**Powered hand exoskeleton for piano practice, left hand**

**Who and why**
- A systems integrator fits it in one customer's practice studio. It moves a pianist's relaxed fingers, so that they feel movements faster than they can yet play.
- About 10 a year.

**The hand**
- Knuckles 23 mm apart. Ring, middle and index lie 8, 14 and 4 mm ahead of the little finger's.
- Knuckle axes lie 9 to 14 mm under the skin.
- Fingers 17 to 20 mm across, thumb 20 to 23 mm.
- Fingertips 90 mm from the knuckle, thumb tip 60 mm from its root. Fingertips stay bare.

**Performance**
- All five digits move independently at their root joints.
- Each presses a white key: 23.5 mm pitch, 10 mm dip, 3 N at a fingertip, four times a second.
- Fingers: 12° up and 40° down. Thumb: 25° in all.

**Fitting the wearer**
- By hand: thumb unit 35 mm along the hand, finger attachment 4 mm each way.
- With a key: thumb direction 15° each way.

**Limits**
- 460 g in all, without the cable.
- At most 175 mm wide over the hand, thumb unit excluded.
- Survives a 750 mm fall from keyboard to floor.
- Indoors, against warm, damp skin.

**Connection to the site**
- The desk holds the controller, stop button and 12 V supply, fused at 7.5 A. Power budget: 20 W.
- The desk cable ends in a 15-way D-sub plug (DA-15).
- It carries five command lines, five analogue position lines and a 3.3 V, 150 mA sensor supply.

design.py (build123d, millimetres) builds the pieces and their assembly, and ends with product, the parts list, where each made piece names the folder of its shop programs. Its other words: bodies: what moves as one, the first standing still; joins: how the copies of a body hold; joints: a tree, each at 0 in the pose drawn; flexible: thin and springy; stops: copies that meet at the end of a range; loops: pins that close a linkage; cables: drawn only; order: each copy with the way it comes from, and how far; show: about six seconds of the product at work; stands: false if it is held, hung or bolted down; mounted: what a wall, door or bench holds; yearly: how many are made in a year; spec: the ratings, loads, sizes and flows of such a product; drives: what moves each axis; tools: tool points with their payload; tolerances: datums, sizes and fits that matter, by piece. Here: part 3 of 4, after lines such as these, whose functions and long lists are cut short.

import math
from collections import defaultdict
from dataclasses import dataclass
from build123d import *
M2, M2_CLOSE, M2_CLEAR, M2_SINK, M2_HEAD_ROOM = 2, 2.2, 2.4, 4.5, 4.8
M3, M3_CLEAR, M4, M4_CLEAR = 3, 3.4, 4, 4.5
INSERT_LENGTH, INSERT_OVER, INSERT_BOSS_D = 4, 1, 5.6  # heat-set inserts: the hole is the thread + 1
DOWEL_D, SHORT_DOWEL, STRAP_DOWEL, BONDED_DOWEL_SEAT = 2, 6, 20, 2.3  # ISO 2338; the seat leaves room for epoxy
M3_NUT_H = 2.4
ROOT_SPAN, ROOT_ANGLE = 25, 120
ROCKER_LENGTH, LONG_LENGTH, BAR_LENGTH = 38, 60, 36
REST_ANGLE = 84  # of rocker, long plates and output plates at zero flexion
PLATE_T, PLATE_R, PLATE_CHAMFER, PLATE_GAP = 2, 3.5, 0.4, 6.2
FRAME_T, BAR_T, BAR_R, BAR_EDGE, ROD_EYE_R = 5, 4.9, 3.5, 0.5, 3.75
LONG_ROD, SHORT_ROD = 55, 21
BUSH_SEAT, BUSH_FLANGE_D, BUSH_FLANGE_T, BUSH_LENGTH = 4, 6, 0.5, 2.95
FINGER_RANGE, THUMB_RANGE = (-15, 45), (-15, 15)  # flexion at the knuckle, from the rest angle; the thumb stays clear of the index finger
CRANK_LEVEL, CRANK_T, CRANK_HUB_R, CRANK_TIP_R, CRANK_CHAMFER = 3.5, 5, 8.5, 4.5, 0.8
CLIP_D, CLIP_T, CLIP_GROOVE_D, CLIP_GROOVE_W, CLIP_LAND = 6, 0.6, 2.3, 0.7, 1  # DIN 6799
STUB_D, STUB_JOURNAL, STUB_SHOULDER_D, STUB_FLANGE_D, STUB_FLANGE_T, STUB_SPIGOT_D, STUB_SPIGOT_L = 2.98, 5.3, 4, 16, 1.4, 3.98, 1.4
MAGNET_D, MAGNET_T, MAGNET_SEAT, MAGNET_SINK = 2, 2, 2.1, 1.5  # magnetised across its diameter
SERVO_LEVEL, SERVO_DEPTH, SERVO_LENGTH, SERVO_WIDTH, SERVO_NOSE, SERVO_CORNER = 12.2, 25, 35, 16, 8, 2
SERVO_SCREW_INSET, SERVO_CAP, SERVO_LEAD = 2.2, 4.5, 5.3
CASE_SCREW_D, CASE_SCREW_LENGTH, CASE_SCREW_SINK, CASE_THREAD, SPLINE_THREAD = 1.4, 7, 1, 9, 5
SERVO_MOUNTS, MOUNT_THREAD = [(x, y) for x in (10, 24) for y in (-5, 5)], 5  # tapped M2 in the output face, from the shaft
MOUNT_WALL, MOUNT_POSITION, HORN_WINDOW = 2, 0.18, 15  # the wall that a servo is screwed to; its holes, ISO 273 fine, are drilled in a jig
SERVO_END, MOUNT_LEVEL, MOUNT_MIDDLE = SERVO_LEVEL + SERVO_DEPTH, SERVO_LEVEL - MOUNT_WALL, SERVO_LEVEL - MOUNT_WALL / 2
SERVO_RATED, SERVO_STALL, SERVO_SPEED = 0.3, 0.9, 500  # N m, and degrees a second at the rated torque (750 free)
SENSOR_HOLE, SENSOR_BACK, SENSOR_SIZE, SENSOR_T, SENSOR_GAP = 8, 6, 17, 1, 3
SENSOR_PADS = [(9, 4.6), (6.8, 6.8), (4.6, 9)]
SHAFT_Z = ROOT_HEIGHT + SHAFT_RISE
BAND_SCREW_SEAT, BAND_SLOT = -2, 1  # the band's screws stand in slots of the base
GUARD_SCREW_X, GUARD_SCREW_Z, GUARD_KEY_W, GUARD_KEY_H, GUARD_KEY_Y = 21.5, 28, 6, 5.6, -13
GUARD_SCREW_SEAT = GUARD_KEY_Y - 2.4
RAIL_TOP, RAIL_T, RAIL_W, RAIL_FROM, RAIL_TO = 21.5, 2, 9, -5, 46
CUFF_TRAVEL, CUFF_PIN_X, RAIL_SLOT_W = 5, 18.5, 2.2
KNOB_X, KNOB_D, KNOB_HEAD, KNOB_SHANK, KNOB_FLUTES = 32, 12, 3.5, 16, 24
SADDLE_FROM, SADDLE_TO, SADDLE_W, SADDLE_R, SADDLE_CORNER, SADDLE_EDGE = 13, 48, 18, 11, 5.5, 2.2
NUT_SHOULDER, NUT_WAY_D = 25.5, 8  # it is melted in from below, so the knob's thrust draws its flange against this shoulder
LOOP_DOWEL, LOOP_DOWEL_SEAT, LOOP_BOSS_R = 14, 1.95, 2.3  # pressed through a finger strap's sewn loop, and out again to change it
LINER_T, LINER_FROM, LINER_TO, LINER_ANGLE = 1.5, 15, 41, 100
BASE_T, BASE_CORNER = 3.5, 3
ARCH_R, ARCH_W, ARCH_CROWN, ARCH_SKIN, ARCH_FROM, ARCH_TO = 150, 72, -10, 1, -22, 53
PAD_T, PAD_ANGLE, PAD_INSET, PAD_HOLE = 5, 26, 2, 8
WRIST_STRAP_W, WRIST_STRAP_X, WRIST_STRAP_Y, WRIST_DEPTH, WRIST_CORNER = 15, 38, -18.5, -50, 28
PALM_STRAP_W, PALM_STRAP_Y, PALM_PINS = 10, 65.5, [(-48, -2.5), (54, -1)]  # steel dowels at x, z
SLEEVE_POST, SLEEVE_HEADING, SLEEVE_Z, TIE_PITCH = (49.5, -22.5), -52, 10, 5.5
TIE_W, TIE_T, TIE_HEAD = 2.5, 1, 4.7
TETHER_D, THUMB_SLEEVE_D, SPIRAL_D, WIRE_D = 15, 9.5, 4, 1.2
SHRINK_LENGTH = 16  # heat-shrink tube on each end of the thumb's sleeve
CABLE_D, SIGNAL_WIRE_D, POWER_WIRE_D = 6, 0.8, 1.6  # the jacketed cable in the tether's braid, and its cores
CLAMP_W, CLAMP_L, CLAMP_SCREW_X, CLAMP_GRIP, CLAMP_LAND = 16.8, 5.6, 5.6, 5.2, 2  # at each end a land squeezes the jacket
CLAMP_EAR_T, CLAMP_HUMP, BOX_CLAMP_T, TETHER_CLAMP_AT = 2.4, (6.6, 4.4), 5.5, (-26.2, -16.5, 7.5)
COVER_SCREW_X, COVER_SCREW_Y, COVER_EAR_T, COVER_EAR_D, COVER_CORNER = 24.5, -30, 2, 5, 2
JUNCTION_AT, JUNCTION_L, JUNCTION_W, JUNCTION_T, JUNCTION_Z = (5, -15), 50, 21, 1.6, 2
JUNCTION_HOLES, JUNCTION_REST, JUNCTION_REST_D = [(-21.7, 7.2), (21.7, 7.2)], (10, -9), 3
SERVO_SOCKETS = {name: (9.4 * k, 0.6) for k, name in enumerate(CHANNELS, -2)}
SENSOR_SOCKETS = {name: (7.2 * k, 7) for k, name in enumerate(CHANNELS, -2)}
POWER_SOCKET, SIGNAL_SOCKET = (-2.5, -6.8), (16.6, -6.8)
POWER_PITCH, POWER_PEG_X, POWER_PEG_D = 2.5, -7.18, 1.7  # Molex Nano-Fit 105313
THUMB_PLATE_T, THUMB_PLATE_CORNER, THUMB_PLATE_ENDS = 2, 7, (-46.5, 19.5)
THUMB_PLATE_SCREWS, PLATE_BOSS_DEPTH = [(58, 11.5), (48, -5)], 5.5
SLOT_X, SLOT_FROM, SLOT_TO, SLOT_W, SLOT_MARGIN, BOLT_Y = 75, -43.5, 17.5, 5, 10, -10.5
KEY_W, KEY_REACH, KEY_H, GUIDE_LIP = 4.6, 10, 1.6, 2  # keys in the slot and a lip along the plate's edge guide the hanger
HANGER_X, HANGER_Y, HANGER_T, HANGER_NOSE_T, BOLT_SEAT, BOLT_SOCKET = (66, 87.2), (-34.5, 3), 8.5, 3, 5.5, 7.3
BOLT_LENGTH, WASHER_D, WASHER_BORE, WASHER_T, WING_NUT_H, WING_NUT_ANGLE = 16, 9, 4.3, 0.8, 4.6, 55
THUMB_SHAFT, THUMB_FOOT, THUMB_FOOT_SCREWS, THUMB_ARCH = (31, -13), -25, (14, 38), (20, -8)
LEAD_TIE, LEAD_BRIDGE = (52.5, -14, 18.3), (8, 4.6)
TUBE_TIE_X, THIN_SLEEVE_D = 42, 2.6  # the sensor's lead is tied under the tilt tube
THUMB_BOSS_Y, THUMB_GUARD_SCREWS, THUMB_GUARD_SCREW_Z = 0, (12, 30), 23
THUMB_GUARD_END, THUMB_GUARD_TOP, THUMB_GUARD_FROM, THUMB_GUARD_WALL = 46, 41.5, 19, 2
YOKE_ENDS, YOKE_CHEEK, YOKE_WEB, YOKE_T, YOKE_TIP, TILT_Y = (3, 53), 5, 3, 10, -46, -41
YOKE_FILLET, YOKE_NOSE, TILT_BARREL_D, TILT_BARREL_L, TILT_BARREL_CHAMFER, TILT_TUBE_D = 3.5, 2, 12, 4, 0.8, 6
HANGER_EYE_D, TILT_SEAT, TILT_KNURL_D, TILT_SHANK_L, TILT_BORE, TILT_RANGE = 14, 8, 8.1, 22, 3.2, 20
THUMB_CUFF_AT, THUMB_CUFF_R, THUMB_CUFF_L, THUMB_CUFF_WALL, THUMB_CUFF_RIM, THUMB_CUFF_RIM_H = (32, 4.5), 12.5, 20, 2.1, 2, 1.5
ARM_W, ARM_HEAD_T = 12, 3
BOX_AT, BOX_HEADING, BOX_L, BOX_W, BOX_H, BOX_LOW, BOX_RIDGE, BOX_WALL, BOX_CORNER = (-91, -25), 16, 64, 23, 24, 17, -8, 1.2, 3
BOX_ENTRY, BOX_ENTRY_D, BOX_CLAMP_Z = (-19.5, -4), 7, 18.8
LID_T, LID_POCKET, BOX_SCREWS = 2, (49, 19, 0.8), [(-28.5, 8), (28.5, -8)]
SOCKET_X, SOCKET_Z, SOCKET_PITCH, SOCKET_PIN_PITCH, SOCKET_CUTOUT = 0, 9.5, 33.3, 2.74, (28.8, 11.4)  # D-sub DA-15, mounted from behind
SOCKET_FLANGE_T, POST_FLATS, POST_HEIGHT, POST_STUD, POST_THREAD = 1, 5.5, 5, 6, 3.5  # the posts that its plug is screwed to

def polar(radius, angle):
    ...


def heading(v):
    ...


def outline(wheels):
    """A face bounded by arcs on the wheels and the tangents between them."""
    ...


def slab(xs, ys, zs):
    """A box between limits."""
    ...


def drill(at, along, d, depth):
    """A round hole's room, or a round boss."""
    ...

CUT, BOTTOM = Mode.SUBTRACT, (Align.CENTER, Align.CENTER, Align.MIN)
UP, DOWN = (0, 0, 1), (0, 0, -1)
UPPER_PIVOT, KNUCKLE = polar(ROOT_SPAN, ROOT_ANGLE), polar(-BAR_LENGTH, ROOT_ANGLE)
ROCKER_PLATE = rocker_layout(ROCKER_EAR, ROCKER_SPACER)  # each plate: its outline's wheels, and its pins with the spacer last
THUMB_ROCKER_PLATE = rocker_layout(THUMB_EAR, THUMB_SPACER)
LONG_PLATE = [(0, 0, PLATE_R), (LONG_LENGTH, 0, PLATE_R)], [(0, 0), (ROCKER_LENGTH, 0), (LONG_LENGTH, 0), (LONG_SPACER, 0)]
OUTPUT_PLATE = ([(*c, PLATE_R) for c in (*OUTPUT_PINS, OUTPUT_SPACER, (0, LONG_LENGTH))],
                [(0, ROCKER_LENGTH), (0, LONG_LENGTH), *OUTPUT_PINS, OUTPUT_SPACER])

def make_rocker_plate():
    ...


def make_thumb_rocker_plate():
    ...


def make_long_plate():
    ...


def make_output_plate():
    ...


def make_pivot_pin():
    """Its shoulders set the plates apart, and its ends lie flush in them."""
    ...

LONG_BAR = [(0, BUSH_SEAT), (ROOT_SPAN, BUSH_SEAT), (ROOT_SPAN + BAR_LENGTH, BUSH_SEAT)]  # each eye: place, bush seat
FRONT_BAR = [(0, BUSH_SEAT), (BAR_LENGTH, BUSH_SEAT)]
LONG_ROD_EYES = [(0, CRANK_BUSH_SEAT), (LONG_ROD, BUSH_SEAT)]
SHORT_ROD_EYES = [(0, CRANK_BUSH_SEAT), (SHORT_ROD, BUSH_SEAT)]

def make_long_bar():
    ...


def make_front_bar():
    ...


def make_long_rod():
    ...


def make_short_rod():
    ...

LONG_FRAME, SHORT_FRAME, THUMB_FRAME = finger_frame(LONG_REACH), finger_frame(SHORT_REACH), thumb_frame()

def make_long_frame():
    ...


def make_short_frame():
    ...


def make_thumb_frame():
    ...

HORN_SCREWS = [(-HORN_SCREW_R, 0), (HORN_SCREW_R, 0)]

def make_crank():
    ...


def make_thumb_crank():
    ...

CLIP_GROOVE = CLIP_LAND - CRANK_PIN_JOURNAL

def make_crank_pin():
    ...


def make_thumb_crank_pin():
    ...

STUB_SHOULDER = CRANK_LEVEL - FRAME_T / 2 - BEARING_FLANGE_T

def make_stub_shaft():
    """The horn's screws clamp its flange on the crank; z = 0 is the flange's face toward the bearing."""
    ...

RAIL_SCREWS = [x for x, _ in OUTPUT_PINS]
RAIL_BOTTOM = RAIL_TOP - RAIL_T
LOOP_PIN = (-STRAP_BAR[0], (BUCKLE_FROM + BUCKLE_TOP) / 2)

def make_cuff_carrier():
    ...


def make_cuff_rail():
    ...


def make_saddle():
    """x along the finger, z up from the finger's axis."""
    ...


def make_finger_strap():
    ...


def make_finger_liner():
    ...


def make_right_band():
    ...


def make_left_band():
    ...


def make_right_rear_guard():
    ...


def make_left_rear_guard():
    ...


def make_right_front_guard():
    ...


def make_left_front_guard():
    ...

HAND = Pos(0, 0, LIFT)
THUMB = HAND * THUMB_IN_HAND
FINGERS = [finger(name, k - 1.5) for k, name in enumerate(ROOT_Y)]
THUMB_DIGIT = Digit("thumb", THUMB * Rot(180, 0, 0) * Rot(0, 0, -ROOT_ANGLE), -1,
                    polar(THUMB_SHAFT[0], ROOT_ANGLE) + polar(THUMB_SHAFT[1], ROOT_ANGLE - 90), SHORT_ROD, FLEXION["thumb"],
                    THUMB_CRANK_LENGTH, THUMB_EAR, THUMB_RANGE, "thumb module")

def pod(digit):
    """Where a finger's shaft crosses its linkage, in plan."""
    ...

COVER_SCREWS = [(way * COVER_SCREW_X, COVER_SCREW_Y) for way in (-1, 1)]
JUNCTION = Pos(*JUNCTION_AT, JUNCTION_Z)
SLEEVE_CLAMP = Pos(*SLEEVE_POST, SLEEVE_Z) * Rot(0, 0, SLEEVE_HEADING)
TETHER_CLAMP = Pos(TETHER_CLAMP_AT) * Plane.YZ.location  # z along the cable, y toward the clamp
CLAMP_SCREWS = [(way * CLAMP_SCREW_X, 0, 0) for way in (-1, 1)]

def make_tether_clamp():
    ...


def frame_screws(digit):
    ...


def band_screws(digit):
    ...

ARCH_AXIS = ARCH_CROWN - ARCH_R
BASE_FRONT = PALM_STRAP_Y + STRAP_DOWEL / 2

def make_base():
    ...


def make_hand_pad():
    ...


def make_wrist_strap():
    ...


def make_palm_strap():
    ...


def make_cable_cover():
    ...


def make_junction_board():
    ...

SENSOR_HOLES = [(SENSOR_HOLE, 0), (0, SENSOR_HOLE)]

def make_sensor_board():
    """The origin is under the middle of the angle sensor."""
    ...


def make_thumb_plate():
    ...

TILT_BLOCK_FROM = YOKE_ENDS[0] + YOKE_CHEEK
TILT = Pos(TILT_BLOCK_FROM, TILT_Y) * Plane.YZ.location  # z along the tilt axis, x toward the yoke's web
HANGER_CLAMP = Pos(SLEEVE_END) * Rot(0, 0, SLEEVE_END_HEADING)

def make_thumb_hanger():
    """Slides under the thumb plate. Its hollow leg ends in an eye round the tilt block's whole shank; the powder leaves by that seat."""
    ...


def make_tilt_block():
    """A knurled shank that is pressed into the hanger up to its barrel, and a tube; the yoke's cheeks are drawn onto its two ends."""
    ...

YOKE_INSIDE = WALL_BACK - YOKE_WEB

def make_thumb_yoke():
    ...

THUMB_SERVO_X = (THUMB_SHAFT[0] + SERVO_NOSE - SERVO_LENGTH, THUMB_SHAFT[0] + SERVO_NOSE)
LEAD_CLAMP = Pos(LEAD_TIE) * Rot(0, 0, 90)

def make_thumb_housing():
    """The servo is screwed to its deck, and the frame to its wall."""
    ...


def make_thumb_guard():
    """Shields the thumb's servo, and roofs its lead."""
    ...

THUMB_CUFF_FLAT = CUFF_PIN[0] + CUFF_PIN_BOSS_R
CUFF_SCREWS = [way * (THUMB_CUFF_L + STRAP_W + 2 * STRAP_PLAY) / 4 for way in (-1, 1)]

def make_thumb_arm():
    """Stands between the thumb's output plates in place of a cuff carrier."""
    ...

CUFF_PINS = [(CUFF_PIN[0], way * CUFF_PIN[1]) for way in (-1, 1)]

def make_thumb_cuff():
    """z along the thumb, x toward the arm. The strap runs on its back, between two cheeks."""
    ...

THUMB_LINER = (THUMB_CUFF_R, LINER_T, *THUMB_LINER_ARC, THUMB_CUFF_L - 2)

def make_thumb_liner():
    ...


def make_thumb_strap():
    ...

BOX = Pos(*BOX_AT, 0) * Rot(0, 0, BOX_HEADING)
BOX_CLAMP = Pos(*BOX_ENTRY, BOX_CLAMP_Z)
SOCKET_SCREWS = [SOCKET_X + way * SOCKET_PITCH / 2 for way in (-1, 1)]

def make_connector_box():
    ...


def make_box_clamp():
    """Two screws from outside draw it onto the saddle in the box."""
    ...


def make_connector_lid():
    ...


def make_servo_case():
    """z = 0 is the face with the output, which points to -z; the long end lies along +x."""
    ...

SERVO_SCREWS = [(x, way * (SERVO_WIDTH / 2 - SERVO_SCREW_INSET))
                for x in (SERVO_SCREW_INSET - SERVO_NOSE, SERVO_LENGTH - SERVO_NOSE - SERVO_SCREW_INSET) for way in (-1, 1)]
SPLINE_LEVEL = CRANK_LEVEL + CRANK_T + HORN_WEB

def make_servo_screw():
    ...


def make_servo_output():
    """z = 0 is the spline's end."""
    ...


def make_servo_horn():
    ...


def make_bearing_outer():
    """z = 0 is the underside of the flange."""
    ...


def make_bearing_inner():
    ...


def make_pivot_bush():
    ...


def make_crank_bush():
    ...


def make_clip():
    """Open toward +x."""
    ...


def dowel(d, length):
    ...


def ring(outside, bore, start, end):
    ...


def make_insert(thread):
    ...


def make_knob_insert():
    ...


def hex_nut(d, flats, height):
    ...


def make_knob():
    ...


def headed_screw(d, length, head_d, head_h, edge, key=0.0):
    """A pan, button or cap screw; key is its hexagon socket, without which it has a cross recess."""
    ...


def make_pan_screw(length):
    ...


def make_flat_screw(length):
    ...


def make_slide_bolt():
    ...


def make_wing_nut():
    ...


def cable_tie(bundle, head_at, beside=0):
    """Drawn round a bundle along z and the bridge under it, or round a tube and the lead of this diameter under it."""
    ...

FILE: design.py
def make_jack_post():
    with BuildPart() as post:
        with BuildSketch():
            RegularPolygon(POST_FLATS / 2, 6, major_radius=False, rotation=30)
        extrude(amount=POST_HEIGHT)
        add(drill((0, 0, 0), DOWN, M3, POST_STUD))
        add(drill((0, 0, POST_HEIGHT), DOWN, M3, POST_THREAD), mode=CUT)
    return post.part


@dataclass
class Connector:
    """A keyed header and its plug, which comes from +z; the origin is at the middle of the header's back."""
    ways: int
    pitch: float
    length: float
    sides: tuple
    height: float
    mated: float
    wall: float = 0.5
    floor: float = 1.3

    def pins(self):
        return [((k - (self.ways - 1) / 2) * self.pitch, sum(self.sides) / 2) for k in range(self.ways)]

    def pocket(self, grip, top):
        half = self.length / 2 - self.wall + grip
        key = slab((-self.pitch / 2, self.pitch / 2), (self.sides[1], self.sides[1] - 2 * self.wall), (self.floor + 1, top))
        return slab((-half, half), (self.sides[0] + self.wall, self.sides[1] - self.wall), (self.floor, top)) + key


SERVO_CONNECTOR = Connector(3, 2, 7.9, (-2.8, 1.7), 6, 8)  # JST PH
SENSOR_CONNECTOR, SIGNAL_CONNECTOR = Connector(3, 1, 5, (-1, 1.9), 4.25, 6.3), Connector(12, 1, 14, (-1, 1.9), 4.25, 6.3)  # JST SH
POWER_CONNECTOR = Connector(2, POWER_PITCH, 5.9, (-2.4, 2.4), 8.5, 15.6)  # Molex Nano-Fit; it lies on the board, 1.9 ahead of its pins
POWER_PLACE = Pos(POWER_SOCKET[0] - 1.9, POWER_SOCKET[1], JUNCTION_T + POWER_CONNECTOR.sides[1]) * Rot(0, 0, 180) * Plane.YZ.location


def header(kind):
    with BuildPart() as socket:
        add(slab((-kind.length / 2, kind.length / 2), kind.sides, (0, kind.height)))
        add(kind.pocket(0, kind.height), mode=CUT)
        add([drill((*at, kind.floor), UP, kind.pitch / 4, kind.height - kind.floor - 1) for at in kind.pins()])
    return socket.part


def plug(kind):
    with BuildPart() as housing:
        add([kind.pocket(0.04, kind.mated), slab((-kind.length / 2, kind.length / 2), kind.sides, (kind.height + 1, kind.mated))])
        with Locations(*kind.pins()):
            Hole(0.35 * kind.pitch)
    return housing.part


def make_tether_socket():
    """z = 0 is the back of the flange; the plug comes from +z."""
    with BuildPart() as socket:
        with BuildSketch():
            RectangleRounded(39.1, 12.5, 1)
            with GridLocations(SOCKET_PITCH, 0, 2, 1):
                Circle(1.55, mode=CUT)
        extrude(amount=SOCKET_FLANGE_T)
        extrude(outline([(-10, -2, 2.5), (10, -2, 2.5), (10.7, 2, 2.5), (-10.7, 2, 2.5)]), 6.9)
        extrude(Plane.XY.offset(1.5) * outline([(-10, -2, 2.1), (10, -2, 2.1), (10.7, 2, 2.1), (-10.7, 2, 2.1)]), 6, mode=CUT)
        with BuildSketch():
            RectangleRounded(27.5, 10.7, 2)
        extrude(amount=-4.5)
        with BuildSketch(Plane.XY.offset(-8)):  # pins and solder cups
            for count, y in ((8, 1.42), (7, -1.42)):
                with Locations((0, y)), GridLocations(SOCKET_PIN_PITCH, 0, count, 1):
                    Circle(0.5)
        extrude(amount=14.3)
    return socket.part


# ---------------------------------------------------------------- where every copy stands

places, bodies = defaultdict(list), defaultdict(list, base=[])
joins, joints, loops, stops, drives, tools, order, cables = [], [], [], [], [], [], [], []
FLIP = Rot(180, 0, 0)
KEY_FORCE, FINGER_LENGTH = 3, 90  # N at the fingertip, so far from the knuckle
PAYLOAD = round(KEY_FORCE * FINGER_LENGTH / KNOB_X / 9.81, 2)  # kg at the cuff that gives the same torque


def put(piece, place, body):
    places[piece].append(place)
    bodies[body].append(copy := f"{piece}-{len(places[piece])}")
    return copy


def point(place, *at):
    return [round(v, 4) for v in (place * Pos(*(at or (0, 0, 0)))).position]


def way(place, *along):
    return [round(v, 6) for v in (place * Pos(*(along or UP))).position - place.position]


def facing(place, at, out):
    """The place of a screw or insert whose head looks along out."""
    return place * Plane(at, z_dir=out).location


def step(copies, place, along=UP, travel=25):
    return {"put": [copies] if isinstance(copies, str) else copies, "from": way(place, *along), "travel": travel}


def group(name, first, *steps):
    order.append({"group": name, "steps": [{"put": [first] if isinstance(first, str) else first}, *steps]})
    return "@" + name


def fasten(piece, spots, body):
    """Screws or inserts, and the steps that put them in, one for each direction."""
    by_way = defaultdict(list)
    for spot in spots:
        by_way[tuple(way(spot))].append(put(piece, spot, body))
    return [{"put": copies, "from": list(along), "travel": 18} for along, copies in by_way.items()]


def set_inserts(host, spots, body, piece="M2 insert"):
    steps = fasten(piece, spots, body)
    for each in steps:
        joins.extend([copy, host, "press"] for copy in each["put"])  # melted in, and held by their knurl
        each["travel"] = 2 * INSERT_LENGTH
    return steps


def bushed(host, place, thickness, eyes, body, *more, crank_side=0):
    """A bar or frame with its flanged bushes, as a group: two in a pivot's eye, and one on the crank's side of a rod's big eye.

    Each eye is then reamed through its bushes, in the jig of its seats.
    """
    steps = []
    for side, turn in ((1, Rot(0, 0, 0)), (-1, FLIP)):
        copies = [put("Pivot bush" if seat == BUSH_SEAT else "Crank bush", place * Pos(at) * turn * Pos(0, 0, thickness / 2), body)
                  for at, seat in eyes if seat == BUSH_SEAT or side == crank_side]
        joins.extend([copy, host, "press"] for copy in copies)
        steps.append(step(copies, place * turn, travel=8))
    return group(f"bushed {host}", host, *steps, *more)


def hinge(name, on, moves, place, **more):
    joints.append({"name": name, "type": "hinge", "on": on, "moves": moves, "at": point(place), "axis": way(place), **more})

def build_linkage(digit):
    """Frame, plates, bars, rod and carrier of one digit, pinned together; gives the steps and the output link's place."""
    name, angle, thumb = digit.name, REST_ANGLE - digit.flex, digit is THUMB_DIGIT
    rocker, long, output = digit.at(UPPER_PIVOT, angle), digit.at((0, 0), angle), digit.at(KNUCKLE, angle - 90)
    first_plates, last_plates, all_pins = [], [], []
    rocker_plate = ("Thumb rocker plate", THUMB_ROCKER_PLATE) if thumb else ("Rocker plate", ROCKER_PLATE)
    for piece, (_, holes), place, body in ((*rocker_plate, rocker, f"{name} rocker"),
                                           ("Long plate", LONG_PLATE, long, f"{name} long link"), ("Output plate", OUTPUT_PLATE, output, f"{name} output")):
        pair = [put(piece, place * Pos(0, 0, side * (PLATE_GAP + PLATE_T) / 2), body) for side in (-1, 1)]
        pins = [put("Pivot pin", place * Pos(at), body) for at in holes]
        joins.extend([pin, plate, "press"] for pin in pins for plate in pair)  # dry, so a plate can be pressed off again to change a bush
        first_plates.append(pair[0]), last_plates.append(pair[1]), all_pins.extend(pins)
    carrier = put("Thumb arm" if thumb else "Cuff carrier", output, f"{name} output")
    joins.extend([pin, carrier, "glue"] for pin in all_pins[-3:-1])

    crank_tip = digit.shaft + polar(digit.crank, digit.crank_angle(digit.flex))
    long_bar, front_bar = (digit.at(top, ROOT_ANGLE - 180) for top in (UPPER_PIVOT + polar(ROCKER_LENGTH, angle), polar(LONG_LENGTH, angle)))
    rod = digit.at(crank_tip, heading(digit.ear_at(digit.flex) - crank_tip))
    bars = [bushed(put(piece, place, body), place, BAR_T, [((x, 0), seat) for x, seat in eyes], body, crank_side=digit.side) for piece, eyes, place, body in (
        ("Long bar", LONG_BAR, long_bar, f"{name} long bar"), ("Front bar", FRONT_BAR, front_bar, f"{name} front bar"),
        ("Long rod", LONG_ROD_EYES, rod, f"{name} rod") if digit.rod == LONG_ROD else ("Short rod", SHORT_ROD_EYES, rod, f"{name} rod"))]

    piece, frame = ("Thumb frame", THUMB_FRAME) if thumb else ("Long frame", LONG_FRAME) if digit.rod == LONG_ROD else ("Short frame", SHORT_FRAME)
    place = THUMB if thumb else digit.plane
    root, seat = put(piece, place, digit.body), digit.on_shaft(0, FRAME_T / 2)
    rings = [put("Crank bearing outer ring", seat, digit.body), put("Crank bearing inner ring", seat, f"{name} crank")]
    joins.append([rings[0], root, "press"])
    bars.append(bushed(root, place, FRAME_T, [(at, BUSH_SEAT) for at in frame.pivots], digit.body, step(rings, seat, travel=8)))

    board = sensor_place(digit)
    steps = [step(all_pins, digit.plane), step(carrier, digit.plane), *[step(each, digit.plane) for each in bars], step(last_plates, digit.plane),
             step([put("Board spacer", board * Pos(*at, SENSOR_T), digit.body) for at in SENSOR_HOLES], board, DOWN),
             step(put("Sensor board", board, digit.body), board, DOWN),
             *fasten("Pan screw M2x8", [board * Pos(at) * FLIP for at in SENSOR_HOLES], digit.body)]

    hinge(name, digit.body, f"{name} crank", digit.at(digit.shaft), range=sorted(digit.turn(flex) for flex in digit.limits))
    hinge(f"{name} crank pin", f"{name} crank", f"{name} rod", rod)
    hinge(f"{name} upper pivot", digit.body, f"{name} rocker", rocker)
    hinge(f"{name} lower pivot", digit.body, f"{name} long link", long)
    hinge(f"{name} rocker top", f"{name} rocker", f"{name} long bar", long_bar)
    hinge(f"{name} long link top", f"{name} long link", f"{name} front bar", front_bar)
    hinge(f"{name} output pivot", f"{name} long bar", f"{name} output", output * Pos(0, ROCKER_LENGTH))
    for first, second, pin in (("rod", "rocker", rod * Pos(digit.rod, 0)), ("long bar", "long link", long * Pos(ROCKER_LENGTH, 0)),
                               ("front bar", "output", output * Pos(0, LONG_LENGTH))):
        loops.append({"between": [f"{name} {first}", f"{name} {second}"], "at": point(pin), "axis": way(pin)})
    return first_plates, steps, output, rings[1]


def sensor_place(digit):
    return digit.on_shaft(ROOT_ANGLE + 90 if digit is THUMB_DIGIT else -90 if digit.side > 0 else 0, -FRAME_T / 2 - SENSOR_GAP - SENSOR_T)


def servo_place(digit):
    return digit.on_shaft(ROOT_ANGLE + 180 if digit is THUMB_DIGIT else -90, SERVO_LEVEL)


def build_drive(digit, inner_ring):
    """The servo with its horn, as a group; the steps that add the crank; and the one that keeps the rod on its pin."""
    body, arm, case = f"{digit.name} crank", digit.on_shaft(digit.crank_angle(digit.flex)), servo_place(digit)
    unit = [put("Servo case", case, digit.body), put("Servo output", arm * Pos(0, 0, SPLINE_LEVEL), body)]
    drives.append({"joint": digit.name, "by": unit, "rated": SERVO_RATED, "peak": SERVO_STALL, "speed": SERVO_SPEED})
    face = arm * Pos(0, 0, CRANK_LEVEL + CRANK_T)
    # the case screws come fitted in the servo
    servo = group(f"{digit.name} servo", unit, *fasten("Servo case screw", [case * Pos(*at, SERVO_DEPTH - CASE_SCREW_SINK) for at in SERVO_SCREWS], digit.body),
                  step(put("Servo horn", face, body), arm, DOWN), *fasten("Horn screw, thread lock", [face * FLIP], body))

    hub, tip, kind = arm * Pos(0, 0, CRANK_LEVEL), arm * Pos(digit.crank, 0, CRANK_LEVEL), "Thumb crank" if digit is THUMB_DIGIT else "Crank"
    lever, pin, stub = put(kind, hub, body), put(f"{kind} pin", tip, body), put("Stub shaft", hub, body)
    magnet = put("Sensor magnet", hub * Pos(0, 0, MAGNET_SINK - STUB_SHOULDER - STUB_JOURNAL - MAGNET_T), body)
    clip = put("Rod clip", tip * Pos(0, 0, CLIP_GROOVE + (CLIP_GROOVE_W - CLIP_T) / 2) * Rot(0, 0, 180), body)
    joins.extend([[pin, lever, "press"], [clip, pin, "snap"]])
    joins.append([magnet, stub, "glue"])  # with its poles in line with the flange's screws, so that each sensor's zero is known within a few degrees
    joins.append([inner_ring, stub, "glue"])  # retaining compound against fretting; when a servo is changed the bearing comes out with its crank
    crank_steps = [step(group(f"{digit.name} crank with pin", lever, step(pin, arm)), arm, DOWN),
                   step(group(f"{digit.name} stub with magnet", stub, step(magnet, arm, DOWN)), arm, DOWN),
                   *fasten("Flat screw M2x8, thread lock", [hub * Pos(at) * FLIP for at in HORN_SCREWS], body)]
    return servo, crank_steps, step(clip, arm, (1, 0, 0), 12)


def mount_servo(digit):
    """The step of the four screws that draw a servo's output face onto its wall."""
    return fasten("Pan screw M2x6, thread lock", [servo_place(digit) * Pos(*at, -MOUNT_WALL) * FLIP for at in SERVO_MOUNTS], digit.body)


def build_cuff(digit, output):
    """Rail, saddle, knob and strap of a finger; gives their steps."""
    name, cuff = digit.name, output * Rot(-90, 0, 0)
    body, across = f"{name} cuff", cuff * Plane.YZ.location
    rail, saddle = put("Cuff rail", cuff * Pos(0, 0, RAIL_BOTTOM), f"{name} output"), put("Saddle", cuff, body)
    nut, pin = put("Knob insert", cuff * Pos(KNOB_X, 0, NUT_SHOULDER) * FLIP, body), put("Stop dowel", cuff * Pos(CUFF_PIN_X, 0, RAIL_TOP - SHORT_DOWEL), body)
    liner, band = put("Finger liner", across * Pos(0, 0, LINER_FROM), body), put("Finger strap", across * Pos(0, 0, KNOB_X), body)
    knob_place = cuff * Pos(KNOB_X, 0, RAIL_TOP + KNOB_SHANK)
    knob = put("Cuff knob", knob_place, f"{name} knob")
    joins.extend([[pin, saddle, "glue"], [liner, saddle, "glue"]])
    joins.append([nut, saddle, "press"])  # melted in
    loop_pin = put("Loop dowel", across * Pos(*LOOP_PIN, KNOB_X - LOOP_DOWEL / 2), body)
    joins.append([loop_pin, saddle, "press"])
    joins.append([band, saddle, "sew"])  # one end is sewn to itself in a loop for that dowel; the other closes by hook and loop
    joints.append({"name": f"{name} cuff setting", "type": "slide", "on": f"{name} output", "moves": body,
                   "at": point(cuff, KNOB_X, 0, RAIL_BOTTOM), "axis": way(cuff, 1, 0, 0),
                   "range": [-CUFF_TRAVEL, CUFF_TRAVEL], "after": {f"{name} knob": 180}, "holds_by": [knob, rail]})
    joints.append({"name": f"{name} knob", "type": "screw", "on": body, "moves": f"{name} knob", "at": point(knob_place),
                   "axis": way(cuff), "pitch": 0.5, "range": [0, 21 * 360], "comes_out": True})
    stops.extend({"joint": f"{name} cuff setting", "at": end, "between": [pin, rail]} for end in (-CUFF_TRAVEL, CUFF_TRAVEL))
    tools.append({"on": saddle, "at": point(cuff, KNOB_X, 0, SADDLE_R), "payload_kg": PAYLOAD})
    lined = group(f"{name} saddle", saddle, step(nut, cuff, DOWN), step(liner, cuff, DOWN), {"put": [band], "in_place": "threaded"}, step(loop_pin, across))
    return [step(rail, cuff, DOWN), *fasten("Flat screw M2x6, thread lock", [cuff * Pos(x, 0, RAIL_BOTTOM) * FLIP for x in RAIL_SCREWS], f"{name} output"),
            step(lined, cuff, (1, 0, 0), 50), step(pin, cuff, travel=12), step(knob, cuff)]


def build_fingers():
    """Gives the steps that mount the four fingers on the base."""
    mounting, guards = [], []
    for digit in sorted(FINGERS, key=lambda each: -each.rod):  # ring and middle first
        plates, steps, output, inner_ring = build_linkage(digit)
        linkage = group(f"{digit.name} linkage", plates, *steps, *build_cuff(digit, output))
        mounting += [step(linkage, HAND, travel=90), *fasten("Flat screw M2x8", [facing(HAND, (*at, -BASE_T), DOWN) for at in frame_screws(digit)], "base")]
        servo, crank_steps, clip = build_drive(digit, inner_ring)
        side, here = "Right" if digit.side > 0 else "Left", HAND * Pos(pod(digit))
        band, screw_x = put(f"{side} band", here, "base"), digit.side * GUARD_SCREW_X
        feet = [facing(HAND, at, DOWN) for at in band_screws(digit)]
        inserts = set_inserts(band, feet + [facing(here, (screw_x, GUARD_KEY_Y, GUARD_SCREW_Z), (0, -1, 0))], "base")
        drive = group(f"{digit.name} drive", band, *inserts, step(servo, HAND, (digit.side, 0, 0)), *mount_servo(digit), *crank_steps)
        # the stub shaft in its bearing places the band, which is then screwed down in its slots
        mounting += [step(drive, HAND, (digit.side, 0, 0), 70),
                     *fasten("Pan screw M2x6, thread lock", [foot * Pos(0, 0, -BAND_SCREW_SEAT) for foot in feet], "base"), clip]
        rear = digit.rod == LONG_ROD
        mount = [step(put(f"{side} {'rear' if rear else 'front'} guard", here, "base"), HAND, (0, -1, 0), 40),
                 *fasten("Pan screw M2x6", [facing(here, (screw_x, GUARD_SCREW_SEAT, GUARD_SCREW_Z), (0, -1, 0))], "base")]
        guards = guards + mount if rear else mount + guards
    return mounting, guards


def build_thumb():
    """Gives the steps that hang the thumb module under its plate."""
    digit, body, carriage, inboard = THUMB_DIGIT, THUMB_DIGIT.body, "thumb carriage", (0, -1, 0)
    plates, steps, output, inner_ring = build_linkage(digit)
    seat = output * Plane((*THUMB_CUFF_AT, 0), x_dir=(0, 1, 0), z_dir=(-1, 0, 0)).location
    cuff, band = put("Thumb cuff", seat, "thumb output"), put("Thumb strap", seat, "thumb output")
    liner = put("Thumb liner", seat * Pos(0, 0, -THUMB_LINER[-1] / 2), "thumb output")
    dowels = [put("Strap dowel", seat * Pos(*at, -STRAP_DOWEL / 2), "thumb output") for at in CUFF_PINS]
    joins.extend([each, cuff, "glue"] for each in (liner, *dowels))
    joins.append([band, cuff, "sew"])  # one end is sewn to itself in a loop for the upper dowel; the other closes by hook and loop
    tools.append({"on": cuff, "at": point(seat, THUMB_CUFF_R, 0, 0), "payload_kg": PAYLOAD})
    lined = group("thumb cuff", cuff, *set_inserts(cuff, [facing(seat, (THUMB_CUFF_FLAT, 0, z), (1, 0, 0)) for z in CUFF_SCREWS], "thumb output"),
                  step(liner, seat), {"put": [band], "in_place": "threaded"}, step(dowels, seat))
    linkage = group("thumb linkage", plates, *steps, step(lined, seat, (-1, 0, 0), 40),
                    *fasten("Pan screw M2x6", [facing(seat, (THUMB_CUFF_FLAT + ARM_HEAD_T, 0, z), (1, 0, 0)) for z in CUFF_SCREWS], "thumb output"))
    servo, crank_steps, clip = build_drive(digit, inner_ring)
    housing, outboard = put("Thumb housing", THUMB, body), (0, 1, 0)
    block, yoke, tilt = put("Tilt block", THUMB * TILT, carriage), put("Thumb yoke", THUMB, body), THUMB * TILT
    hanger = group("thumb hanger", put("Thumb hanger", HAND, carriage),
                   step(put("Slide washer", HAND * Pos(SLOT_X, BOLT_Y, -BOLT_SEAT), carriage), HAND, (-1, 0, 0)),
                   step(put("Slide bolt", facing(HAND, (SLOT_X, BOLT_Y, -BOLT_SEAT), DOWN), carriage), HAND, DOWN, 45), step(block, tilt, travel=30))
    module = group("thumb module", housing,
                   *set_inserts(housing, [facing(THUMB, (x, THUMB_BOSS_Y, THUMB_GUARD_SCREW_Z), outboard) for x in THUMB_GUARD_SCREWS], body),
                   step(servo, THUMB, travel=40), *mount_servo(digit), step(put("Thumb guard", THUMB, body), THUMB, travel=30),
                   *fasten("Pan screw M2x6", [facing(THUMB, (x, THUMB_BOSS_Y + THUMB_GUARD_WALL, THUMB_GUARD_SCREW_Z), outboard)
                                              for x in THUMB_GUARD_SCREWS], body),
                   *crank_steps, step(linkage, THUMB, DOWN, 40), step(yoke, THUMB, inboard),
                   *fasten("Pan screw M2x10", [facing(THUMB, (x, YOKE_INSIDE, 0), inboard) for x in THUMB_FOOT_SCREWS], body), clip, step(hanger, THUMB, inboard, 40),
                   step(put("Tilt screw", facing(THUMB, (YOKE_ENDS[1], TILT_Y, 0), (1, 0, 0)), body), tilt, travel=55))
    joins.extend([["Slide bolt-1", "Thumb hanger-1", "glue"], [block, "Thumb hanger-1", "press"]])
    # set with a key: the screw draws the yoke's cheeks onto the block's ends
    joints.insert(0, {"name": "thumb tilt", "type": "hinge", "on": carriage, "moves": body, "at": point(tilt), "axis": way(tilt),
                      "range": [-TILT_RANGE, TILT_RANGE], "holds_by": [block, yoke]})
    stops.extend({"joint": "thumb tilt", "at": end, "between": [yoke, "Thumb hanger-1"]} for end in (-TILT_RANGE, TILT_RANGE))
    bolt = HAND * Pos(SLOT_X, BOLT_Y, THUMB_PLATE_T)
    washer, nut = put("Slide washer", bolt, carriage), put("Wing nut", bolt * Pos(0, 0, WASHER_T) * Rot(0, 0, WING_NUT_ANGLE), "wing nut")
    travel = [SLOT_FROM + KEY_REACH - BOLT_Y, SLOT_TO - KEY_REACH - BOLT_Y]
    joints.insert(0, {"name": "thumb setting", "type": "slide", "on": "base", "moves": carriage, "at": point(bolt), "axis": [0, 1, 0], "range": travel,
                      "after": {"wing nut": 180}, "holds_by": [washer, "Thumb plate-1"]})
    joints.append({"name": "wing nut", "type": "screw", "on": carriage, "moves": "wing nut", "at": point(bolt),
                   "axis": UP, "pitch": 0.7, "range": [0, 12 * 360], "comes_out": True})
    stops.extend({"joint": "thumb setting", "at": end, "between": ["Thumb hanger-1", "Thumb plate-1"]} for end in travel)
    ties = [put("Sleeve tie", HAND * HANGER_CLAMP * Plane.YZ.location, carriage), put("Lead tie", THUMB * LEAD_CLAMP * Plane.YZ.location, body),
            put("Tube tie", tilt * Pos(0, 0, TUBE_TIE_X - TILT_BLOCK_FROM), carriage)]
    joins.extend([tie, host, "tie"] for tie, host in zip(ties, ("Thumb hanger-1", housing, block)))
    return [{"put": [module], "path": [[0, 0, -15], [90, 0, 0]]}, step(washer, HAND), step(nut, HAND), {"put": ties, "in_place": "tied"}]


def build_junction(place):
    """The board with its sockets, as a group, and the steps that plug the leads in."""
    board, sockets, plugs = put("Junction board", place, "base"), [], []
    spots = [(kind, Pos(*at, JUNCTION_T)) for kind, row in (("Servo", SERVO_SOCKETS), ("Sensor", SENSOR_SOCKETS)) for at in row.values()]
    for kind, spot in spots + [("Signal", Pos(*SIGNAL_SOCKET, JUNCTION_T) * Rot(0, 0, 180)), ("Power", POWER_PLACE)]:
        sockets.append(put(f"{kind} socket", place * spot, "base"))
        plugs.append(put(f"{kind} plug", place * spot, "base"))
        joins.append([sockets[-1], board, "solder"])
        joins.append([plugs[-1], sockets[-1], "press"])  # a lock that fingers pull apart
    power = {"put": plugs[-1:], "path": [[-7.5, 0, 0], [0, 0, 20]]}
    return group("junction", board, step(sockets, place, travel=8)), [step(plugs[:-1], place, travel=6), power]


def build_hand():
    base = put("Base", HAND, "base")
    board = HAND * JUNCTION
    plate_spots = [HAND * Pos(at) for at in THUMB_PLATE_SCREWS]
    clamp_spots = [facing(HAND * TETHER_CLAMP, at, (0, 1, 0)) for at in CLAMP_SCREWS]
    cover_spots, board_spots = [HAND * Pos(at) for at in COVER_SCREWS], [board * Pos(at) for at in JUNCTION_HOLES]
    raised = lambda spots, height: [spot * Pos(0, 0, height) for spot in spots]
    steps = [{"put": [base]}, *set_inserts(base, cover_spots + board_spots + clamp_spots, "base"), *set_inserts(base, plate_spots, "base", "M3 insert")]
    fingers, guards = build_fingers()
    junction, plugs = build_junction(board)
    plate = put("Thumb plate", HAND, "base")
    steps += [*fingers, step(plate, HAND, (1, 0, 0), 40), *fasten("Button screw M3x6, thread lock", raised(plate_spots, THUMB_PLATE_T), "base"),
              {"put": [junction], "path": [[0, 0, 3], [0, -30, 0]]}, *fasten("Pan screw M2x6", raised(board_spots, JUNCTION_T), "base"),
              *plugs, step(put("Tether clamp", HAND * TETHER_CLAMP, "base"), HAND), *fasten("Pan screw M2x6", raised(clamp_spots, CLAMP_EAR_T), "base"),
              *guards, *build_thumb()]

    ties = [put("Sleeve tie", HAND * SLEEVE_CLAMP * Pos(end * TIE_PITCH / 2, 0, 0) * Plane.YZ.location, "base") for end in (-1, 1)]
    joins.extend([tie, base, "tie"] for tie in ties)
    steps += [{"put": ties, "in_place": "tied"}, {"put": [put("Cable cover", HAND, "base")], "path": [[0, 0, 3], [0, -45, 0]]},
              *fasten("Pan screw M2x6", raised(cover_spots, COVER_EAR_T), "base")]

    upright = Plane.XZ.location
    pad = put("Hand pad", HAND * Pos(0, ARCH_TO - PAD_INSET, ARCH_AXIS) * upright, "base")
    wrist, palm = put("Wrist strap", HAND * Pos(0, WRIST_STRAP_Y) * upright, "base"), put("Palm strap", HAND * Pos(0, PALM_STRAP_Y) * upright, "base")
    dowels = [put("Strap dowel", facing(HAND, (x, BASE_FRONT, z), (0, -1, 0)), "base") for x, z in PALM_PINS]
    joins.extend([each, base, "glue"] for each in (pad, *dowels))
    # each strap is sewn to itself round its dowel or bar on the thumb's side; its other end closes by hook and loop
    joins.extend([band, base, "sew"] for band in (palm, wrist))
    steps += [step(pad, HAND, DOWN), {"put": [wrist, palm], "in_place": "threaded"}, step(dowels, HAND, (0, 1, 0))]

    box = put("Connector box", BOX, "base")
    lid_spots, post_spots = [facing(BOX, (*at, LID_T), DOWN) for at in BOX_SCREWS], [facing(BOX, (x, BOX_W / 2, SOCKET_Z), (0, 1, 0)) for x in SOCKET_SCREWS]
    behind = BOX * Pos(SOCKET_X, BOX_W / 2 - BOX_WALL - SOCKET_FLANGE_T, SOCKET_Z) * Rot(-90, 0, 0)
    socket = {"put": [put("Tether socket", behind, "base")], "path": [[7 * v for v in way(behind, *DOWN)], [0, 0, -20]]}
    nuts = [put("M3 nut", behind * Pos(x - SOCKET_X, 0, -M3_NUT_H) * Rot(0, 0, 30), "base") for x in SOCKET_SCREWS]
    clamp, clamp_spots = put("Box clamp", BOX * BOX_CLAMP, "base"), [facing(BOX * BOX_CLAMP, at, (0, -1, 0)) for at in CLAMP_SCREWS]
    closed = group("connector box", box, *set_inserts(box, lid_spots, "base"),
                   step(group("box clamp", clamp, *set_inserts(clamp, clamp_spots, "base")), BOX, DOWN),
                   *fasten("Pan screw M2x12", raised(clamp_spots, BOX_W / 2 + BOX_ENTRY[1]), "base"),
                   socket, step(nuts, BOX, DOWN), *fasten("Jack post", post_spots, "base"),
                   step(put("Connector lid", BOX, "base"), BOX, DOWN), *fasten("Flat screw M2x6", raised(lid_spots, LID_T), "base"))
    order.extend(steps + [step(closed, HAND, (-1, 0, 0), 40)])


build_hand()


# ---------------------------------------------------------------- cables
# Servo rail: 12 V from the desk supply, through a 7.5 A fuse and the relay of the latching stop button, to the tether socket; two 0.5 mm2
#   cores take it to the junction board's 8 A plug. There each servo has a resettable fuse (holds 0.5 A, opens from 1 A), and a three-wire
#   lead (0.47 A at its rated torque, 1.4 A at stall, with its own driver; pulse on white): a stall or a chafed lead opens it in seconds.
# Sensor rail: 3.3 V 150 mA from the desk controller, of which five sensors take 70 mA at most; a three-wire lead to each crank's angle
#   sensor (analogue angle on white). Its return is its own all the way, and meets the servos' 0 V only at the desk.
# Channels 1 to 5, for pulse and angle alike: ring, little, index, middle, thumb. The controller drops the relay when an angle stays off its command.
# Controller, supply, fuse and stop button stand on the desk, beyond the socket.

def on(place, *points, body="base"):
    return [(body, (place * Pos(*at)).position) for at in points]


def cable(d, corners, colour):
    """It rounds these corners on the widest arcs that fit."""
    legs = [b - a for (_, a), (_, b) in zip(corners, corners[1:])]
    turns = [0, *(math.tan(math.radians(a.get_angle(b)) / 2) for a, b in zip(legs, legs[1:])), 0]
    radii = [leg.length / max(first + second, 0.01) for leg, first, second in zip(legs, turns, turns[1:])]
    stations = [(*corners[0], legs[0].normalized())]
    for k, (body, at) in enumerate(corners[1:-1]):
        reach = min(radii[k:k + 2]) * turns[k + 1]
        stations += [(body, at + leg.normalized() * reach * end, leg.normalized()) for end, leg in zip((-1, 1), legs[k:k + 2])]
    stations.append((*corners[-1], legs[-1].normalized()))
    through, last = [], None
    for body, at, along in stations:
        if last is None or (at - last).length > d / 2:
            last = at
            through.append([body, [round(v, 2) for v in at], [round(v, 4) for v in along]])
    cables.append({"d": d, "finish": colour, "through": through})


def lead(d, corners, first_row, last_row):
    """Return, supply and signal side by side. A row is the step from pin to pin, or from pad to pad, at that end."""
    across, spread = [], first_row
    for (_, before), (_, at), (_, after) in zip(corners[1:], corners[2:-2], corners[3:]):
        along = ((at - before).normalized() + (after - at).normalized()).normalized()
        spread = (spread - along * spread.dot(along)).normalized()
        across.append(spread * d)
    for out, colour in zip((-1, 0, 1), (BLACK, RED, WHITE)):
        cable(d, [(body, at + row * out) for (body, at), row in zip(corners, [first_row] * 2 + across + [last_row] * 2)], colour)


def down_to(at, height, rise):
    """The last two corners of a wire that comes down toward the junction board."""
    return on(HAND * JUNCTION, (*at, JUNCTION_T + height + rise), (*at, JUNCTION_T + height))


def into(kind, socket, rise, turned=1):
    return down_to((socket[0], socket[1] + turned * sum(kind.sides) / 2), kind.mated - 0.5, rise)


def pad_row(digit):
    first, second = (at for _, at in on(sensor_place(digit), *[(*pad, 0) for pad in SENSOR_PADS[:2]]))
    return second - first


def from_pad(digit, rise=3.6):
    return on(sensor_place(digit), (*SENSOR_PADS[1], 0), (*SENSOR_PADS[1], -rise), body=digit.body)


BLACK, RED, WHITE, BRAID = "black plastic", "red plastic", "white plastic", "black fabric"
LEAD_Z = SHAFT_Z - SERVO_LEAD
UNDER_GUARD = [(SERVO_END - 1.5, 0), (40.6, 0), (40.6, -9), (33, -14.4), (15, -14.4)]
SERVO_WAYS = {"ring": [(-19, -7, LEAD_Z), (-13.8, -9, 19)],  # each lead's corners over the base
              "little": [(-42, 19, LEAD_Z), (-32, 20, 11), (-5.5, 20, 9), (-6, 2, 10), (-4.4, -5, 17)],
              "index": [(42, 23.4, LEAD_Z), (32, 25, 11), (5, 25, 9), (6, 3, 10), (5, -5, 17)],
              "middle": [(10, -1, LEAD_Z), (9, -9, 17.5)]}
SENSOR_WAYS = {"ring": [(-1.4, 11, 14), (-2.5, 4, 15), (-9.4, -1, 15)], "little": [(-23, 36, 10), (-2.2, 28, 5), (-2.2, 4, 5), (-2.2, -1, 13)],
               "index": [(23, 40, 10), (2.2, 32, 5), (2.2, 4, 5), (3.5, -1, 12)], "middle": [(1.4, 17, 14), (2.5, 6, 15), (12.2, 1, 15)]}
SERVO_ROW, SENSOR_ROW = Vector(SERVO_CONNECTOR.pitch, 0, 0), Vector(SENSOR_CONNECTOR.pitch, 0, 0)


def wire_fingers():
    for digit in FINGERS:
        name, under_guard = digit.name, on(HAND * Pos(pod(digit)), *[(digit.side * x, y, LEAD_Z) for x, y in UNDER_GUARD])
        lead(WIRE_D, under_guard + on(HAND, *SERVO_WAYS[name]) + into(SERVO_CONNECTOR, SERVO_SOCKETS[name], 5.5), Vector(0, 0, digit.side * WIRE_D), SERVO_ROW)
        lead(SIGNAL_WIRE_D, from_pad(digit) + on(HAND, *SENSOR_WAYS[name]) + into(SENSOR_CONNECTOR, SENSOR_SOCKETS[name], 4), pad_row(digit), SENSOR_ROW)


def wire_thumb():
    body, mouth, y, channel = THUMB_DIGIT.body, THUMB_SHAFT[0] - SERVO_LEAD, THUMB_SHAFT[1], THUMB_GUARD_END - 3.5
    start, end, carriage, (x, _, z) = HAND * SLEEVE_CLAMP, HAND * HANGER_CLAMP, "thumb carriage", LEAD_TIE
    loop = (on(start, (-TIE_PITCH, 0, 0), (SHRINK_LENGTH - TIE_PITCH, 0, 0), (24, 0, 0)) + on(HAND, (84, -73, 2))
            + on(end, (-27, 0, 0), (TIE_W - SHRINK_LENGTH, 0, 0), (TIE_W, 0, 0), body=carriage))
    out = on(end, (6.5, -1, 1), body=carriage)
    over_yoke = out + on(end, (5.5, -10, -4), body=carriage) + on(THUMB, (36, -42, 14), (x, -33, z), body=body)
    between = [(body, (over_yoke[1][1] + over_yoke[2][1]) / 2)]
    cable(THUMB_SLEEVE_D, loop[:2], BLACK)
    cable(THUMB_SLEEVE_D - 0.5, loop[1:-1], BRAID)
    cable(THUMB_SLEEVE_D, loop[-2:], BLACK)
    cable(SPIRAL_D, on(THUMB, (mouth - 1, y, 39.3), (THUMB_SERVO_X[1] - 2, y, 39.5), body=body), BLACK)
    cable(SPIRAL_D, between + over_yoke[2:] + on(THUMB, (x, -10, z), body=body), BLACK)
    to_servo = on(THUMB, (x, -3.5, z), (channel, -3.5, 15.4), (channel, y, 15.4), (channel, y, 39.2), (mouth, y, 39.2), (mouth, y, SERVO_END - 1.5), body=body)
    to_sleeve = into(SERVO_CONNECTOR, SERVO_SOCKETS["thumb"], 5)[::-1] + on(HAND, (38, -15.5, 14)) + on(start, (-TIE_PITCH - 2.5, -1, 0))
    lead(WIRE_D, to_sleeve + loop + over_yoke + to_servo, SERVO_ROW, Vector(way(THUMB, 0, WIRE_D, 0)))
    under = -(TILT_TUBE_D + THIN_SLEEVE_D) / 2
    round_tube = on(THUMB, (28, -46, 15), (28, -34.5, 12), (36.5, -33.5, under), *[(TUBE_TIE_X + along, TILT_Y, under) for along in (-3, 2, 5)], body=carriage)
    cable(THIN_SLEEVE_D, round_tube[:-1], BLACK)
    to_sensor = out + round_tube + on(THUMB, (45, -32, -12.5), body=body) + from_pad(THUMB_DIGIT, 6)[::-1]
    to_sleeve = into(SENSOR_CONNECTOR, SENSOR_SOCKETS["thumb"], 6)[::-1] + on(HAND, (32, -7.5, 15)) + on(start, (-TIE_PITCH - 7, 1.5, 2))
    lead(SIGNAL_WIRE_D, to_sleeve + loop + to_sensor, SENSOR_ROW, pad_row(THUMB_DIGIT))


def wire_tether():
    """The cable is clamped at both ends, and the braid is shrunk onto it."""
    box, hand, cups = BOX * BOX_CLAMP, HAND * TETHER_CLAMP, BOX_W / 2 - BOX_WALL - SOCKET_FLANGE_T - 8
    hanging = (on(BOX, (*BOX_ENTRY, BOX_H), (*BOX_ENTRY, BOX_H + 20)) + on(HAND, (-98, -47, -24), (-58, -24, 11.5))
               + on(hand, (0, 0, -16), (0, 0, -CLAMP_L / 2)))
    jacket = on(box, (0, 0, -CLAMP_L / 2)) + hanging + on(hand, (0, 0, CLAMP_L / 2))
    cable(TETHER_D, hanging, BRAID)
    cable(CABLE_D, jacket, BLACK)
    for k, (pin, colour) in enumerate(zip(POWER_CONNECTOR.pins(), (BLACK, RED))):
        cup = SOCKET_X + (k - 3.5) * SOCKET_PIN_PITCH
        in_box = on(BOX, (cup, cups, SOCKET_Z + 1.4), (cup, -8, SOCKET_Z - 2), (BOX_ENTRY[0], BOX_ENTRY[1], SOCKET_Z - 5))
        to_plug = on(hand, (0, 0, CLAMP_L / 2 + 2)) + on(HAND * JUNCTION * POWER_PLACE, (*pin, POWER_CONNECTOR.mated + 2), (*pin, POWER_CONNECTOR.mated - 0.5))
        cable(POWER_WIRE_D, in_box + jacket + to_plug, colour)
    in_box = on(BOX, (SOCKET_X, cups, SOCKET_Z - 1.4), (SOCKET_X, -6, SOCKET_Z), (*BOX_ENTRY, SOCKET_Z + 1))
    to_plug = on(hand, (0, 0, CLAMP_L)) + on(HAND, (-16, -20, 13), (0, -21.8, 12.5)) + into(SIGNAL_CONNECTOR, SIGNAL_SOCKET, 4, turned=-1)
    cable(SIGNAL_WIRE_D, in_box + jacket + to_plug, "grey plastic")


wire_fingers()
wire_thumb()
wire_tether()


def copies(piece, shape):
    return [place * shape for place in places[piece]]


if __name__ == "__main__":
    assembly = Compound(children=[
        *copies("Base", make_base()),  # Base
        *copies("Hand pad", make_hand_pad()),  # Hand pad
        *copies("Wrist strap", make_wrist_strap()),  # Wrist strap
        *copies("Palm strap", make_palm_strap()),  # Palm strap

        *copies("Tether clamp", make_tether_clamp()),  # Tether clamp
        *copies("Cable cover", make_cable_cover()),  # Cable cover
        *copies("Junction board", make_junction_board()),  # Junction board
        *copies("Long frame", make_long_frame()),  # Long frame
        *copies("Short frame", make_short_frame()),  # Short frame
        *copies("Thumb frame", make_thumb_frame()),  # Thumb frame
        *copies("Rocker plate", make_rocker_plate()),  # Rocker plate
        *copies("Thumb rocker plate", make_thumb_rocker_plate()),  # Thumb rocker plate
        *copies("Long plate", make_long_plate()),  # Long plate
        *copies("Output plate", make_output_plate()),  # Output plate
        *copies("Pivot pin", make_pivot_pin()),  # Pivot pin
        *copies("Long bar", make_long_bar()),  # Long bar
        *copies("Front bar", make_front_bar()),  # Front bar
        *copies("Long rod", make_long_rod()),  # Long rod
        *copies("Short rod", make_short_rod()),  # Short rod
        *copies("Crank", make_crank()),  # Crank
        *copies("Thumb crank", make_thumb_crank()),  # Thumb crank
        *copies("Crank pin", make_crank_pin()),  # Crank pin
        *copies("Thumb crank pin", make_thumb_crank_pin()),  # Thumb crank pin
        *copies("Stub shaft", make_stub_shaft()),  # Stub shaft
        *copies("Sensor board", make_sensor_board()),  # Sensor board
        *copies("Cuff carrier", make_cuff_carrier()),  # Cuff carrier
        *copies("Cuff rail", make_cuff_rail()),  # Cuff rail
        *copies("Saddle", make_saddle()),  # Saddle
        *copies("Finger liner", make_finger_liner()),  # Finger liner
        *copies("Finger strap", make_finger_strap()),  # Finger strap
        *copies("Right band", make_right_band()),  # Right band
        *copies("Left band", make_left_band()),  # Left band
        *copies("Right rear guard", make_right_rear_guard()),  # Right rear guard
        *copies("Left rear guard", make_left_rear_guard()),  # Left rear guard
        *copies("Right front guard", make_right_front_guard()),  # Right front guard
        *copies("Left front guard", make_left_front_guard()),  # Left front guard
        *copies("Thumb plate", make_thumb_plate()),  # Thumb plate
        *copies("Thumb hanger", make_thumb_hanger()),  # Thumb hanger
        *copies("Tilt block", make_tilt_block()),  # Tilt block
        *copies("Thumb yoke", make_thumb_yoke()),  # Thumb yoke
        *copies("Thumb housing", make_thumb_housing()),  # Thumb housing
        *copies("Thumb guard", make_thumb_guard()),  # Thumb guard
        *copies("Thumb arm", make_thumb_arm()),  # Thumb arm
        *copies("Thumb cuff", make_thumb_cuff()),  # Thumb cuff
        *copies("Thumb liner", make_thumb_liner()),  # Thumb liner
        *copies("Thumb strap", make_thumb_strap()),  # Thumb strap
        *copies("Connector box", make_connector_box()),  # Connector box
        *copies("Connector lid", make_connector_lid()),  # Connector lid
        *copies("Box clamp", make_box_clamp()),  # Box clamp
        *copies("Servo case", make_servo_case()),  # Servo case
        *copies("Servo case screw", make_servo_screw()),  # Servo case screw
        *copies("Servo output", make_servo_output()),  # Servo output
        *copies("Servo horn", make_servo_horn()),  # Servo horn
        *copies("Crank bearing outer ring", make_bearing_outer()),  # Crank bearing outer ring
        *copies("Crank bearing inner ring", make_bearing_inner()),  # Crank bearing inner ring
        *copies("Pivot bush", make_pivot_bush()),  # Pivot bush
        *copies("Crank bush", make_crank_bush()),  # Crank bush
        *copies("Strap dowel", dowel(DOWEL_D, STRAP_DOWEL)),  # Strap dowel
        *copies("Stop dowel", dowel(DOWEL_D, SHORT_DOWEL)),  # Stop dowel
        *copies("Loop dowel", dowel(DOWEL_D, LOOP_DOWEL)),  # Loop dowel
        *copies("Rod clip", make_clip()),  # Rod clip
        *copies("Sensor magnet", dowel(MAGNET_D, MAGNET_T)),  # Sensor magnet
        *copies("Board spacer", ring(4, M2_CLOSE, 0, SENSOR_GAP)),  # Board spacer
        *copies("M2 insert", make_insert(M2)),  # M2 insert
        *copies("M3 insert", make_insert(M3)),  # M3 insert
        *copies("M3 nut", hex_nut(M3, 5.5, M3_NUT_H)),  # M3 nut
        *copies("Knob insert", make_knob_insert()),  # Knob insert
        *copies("Cuff knob", make_knob()),  # Cuff knob
        *copies("Slide bolt", make_slide_bolt()),  # Slide bolt
        *copies("Slide washer", ring(WASHER_D, WASHER_BORE, 0, WASHER_T)),  # Slide washer
        *copies("Wing nut", make_wing_nut()),  # Wing nut
        *copies("Tilt screw", headed_screw(M3, 50, 5.5, 3, 0.3, key=2.5)),  # Tilt screw
        *copies("Horn screw, thread lock", headed_screw(M2, 5, 3.8, 2, 0.2, key=1.5)),  # Horn screw, thread lock
        *copies("Button screw M3x6, thread lock", headed_screw(M3, 6, 5.7, 1.65, 1.4, key=2)),  # Button screw M3x6, thread lock
        *copies("Pan screw M2x6, thread lock", make_pan_screw(6)),  # Pan screw M2x6, thread lock
        *copies("Flat screw M2x6, thread lock", make_flat_screw(6)),  # Flat screw M2x6, thread lock
        *copies("Flat screw M2x8, thread lock", make_flat_screw(8)),  # Flat screw M2x8, thread lock
        *copies("Pan screw M2x6", make_pan_screw(6)),  # Pan screw M2x6
        *copies("Pan screw M2x8", make_pan_screw(8)),  # Pan screw M2x8
        *copies("Pan screw M2x10", make_pan_screw(10)),  # Pan screw M2x10
        *copies("Pan screw M2x12", make_pan_screw(12)),  # Pan screw M2x12
        *copies("Flat screw M2x6", make_flat_screw(6)),  # Flat screw M2x6
        *copies("Flat screw M2x8", make_flat_screw(8)),  # Flat screw M2x8
        *copies("Sleeve tie", cable_tie(THUMB_SLEEVE_D, 180)),  # Sleeve tie
        *copies("Lead tie", cable_tie(SPIRAL_D, 90)),  # Lead tie
        *copies("Tube tie", cable_tie(TILT_TUBE_D, 180, THIN_SLEEVE_D)),  # Tube tie
        *copies("Jack post", make_jack_post()),  # Jack post
        *copies("Servo socket", header(SERVO_CONNECTOR)),  # Servo socket
        *copies("Servo plug", plug(SERVO_CONNECTOR)),  # Servo plug
        *copies("Sensor socket", header(SENSOR_CONNECTOR)),  # Sensor socket
        *copies("Sensor plug", plug(SENSOR_CONNECTOR)),  # Sensor plug
        *copies("Signal socket", header(SIGNAL_CONNECTOR)),  # Signal socket
        *copies("Signal plug", plug(SIGNAL_CONNECTOR)),  # Signal plug
        *copies("Power socket", header(POWER_CONNECTOR)),  # Power socket
        *copies("Power plug", plug(POWER_CONNECTOR)),  # Power plug
        *copies("Tether socket", make_tether_socket()),  # Tether socket
    ])


def made(material, finish, *names, **more):
    return {name: {"folder": name.lower().replace(" ", "_"), "material": material, "finish": finish, **more} for name in names}


def thread(d, pitch, start, end, male=False):
    return {"male": male, "d": d, "pitch": pitch, "from": start, "to": end}


SERVO = "mini servo 35 x 16 x 25, coreless motor, metal gears 250:1, potentiometer, 12 V 1.4 A, 0.9 N m, 0.08 s/60 deg"
BEARING = "flanged ball bearing MF63ZZ 3 x 6 x 2.5"
WIDE = {f.name: f.turn(25) for f in FINGERS}
RAISED = {f.name: f.turn(-12) for f in FINGERS}
THUMB_DOWN, THUMB_UP = THUMB_RANGE[0], 10  # the thumb comes down on its key as it straightens


def chord(*down, thumb=THUMB_UP, seconds=0.5):
    return {"move": {**RAISED, **{name: WIDE[name] for name in down}, "thumb": THUMB_DIGIT.turn(thumb)}, "seconds": seconds}


product = {
    "name": "Five-axis hand exoskeleton for piano practice",
    "yearly": 10,
    "pieces": {
        **made("PA12", "#3a3f48 plastic", "Cable cover", "Right band", "Left band", "Right rear guard",
               "Left rear guard", "Right front guard", "Left front guard", "Thumb guard"),
        **made("PA12", "#2a2d33 plastic", "Base", "Tether clamp", "Saddle", "Thumb hanger", "Thumb housing", "Thumb arm",
               "Thumb cuff", "Connector box", "Connector lid", "Box clamp", "Crank", "Thumb crank"),
        **made("PA12", "#1d1e21 plastic", "Front bar", "Long rod", "Short rod"),
        **made("aluminium 6061-T6", "black anodised", "Long bar"),
        **made("aluminium 6061-T6", "aluminium", "Rocker plate", "Thumb rocker plate", "Long plate", "Output plate", "Cuff carrier",
               "Thumb plate", "Thumb yoke", "Tilt block"),
        **made("aluminium 7075-T6", "aluminium", "Cuff rail", "Pivot pin", "Crank pin", "Thumb crank pin", "Stub shaft"),
        **made("acetal (POM)", "#1d1e21 plastic", "Long frame", "Short frame", "Thumb frame"),
        **made("fabric", "black fabric", "Wrist strap", "Palm strap", "Finger strap", "Thumb strap"),
        **made("foam", "black foam", "Hand pad", "Finger liner", "Thumb liner"),
        **made("FR4", "black", "Junction board"),
        **made("FR4", "green", "Sensor board"),
        "Servo case": {"bought": SERVO, "material": "pa6, glass-filled", "finish": "#23272e plastic", "grams": 20.5,
                       "threads": [thread(CASE_SCREW_D, 0.3, [*at, SERVO_DEPTH - CASE_SCREW_SINK], [*at, SERVO_DEPTH - CASE_THREAD]) for at in SERVO_SCREWS]
                       + [thread(M2, 0.4, [*at, 0], [*at, MOUNT_THREAD]) for at in SERVO_MOUNTS]},
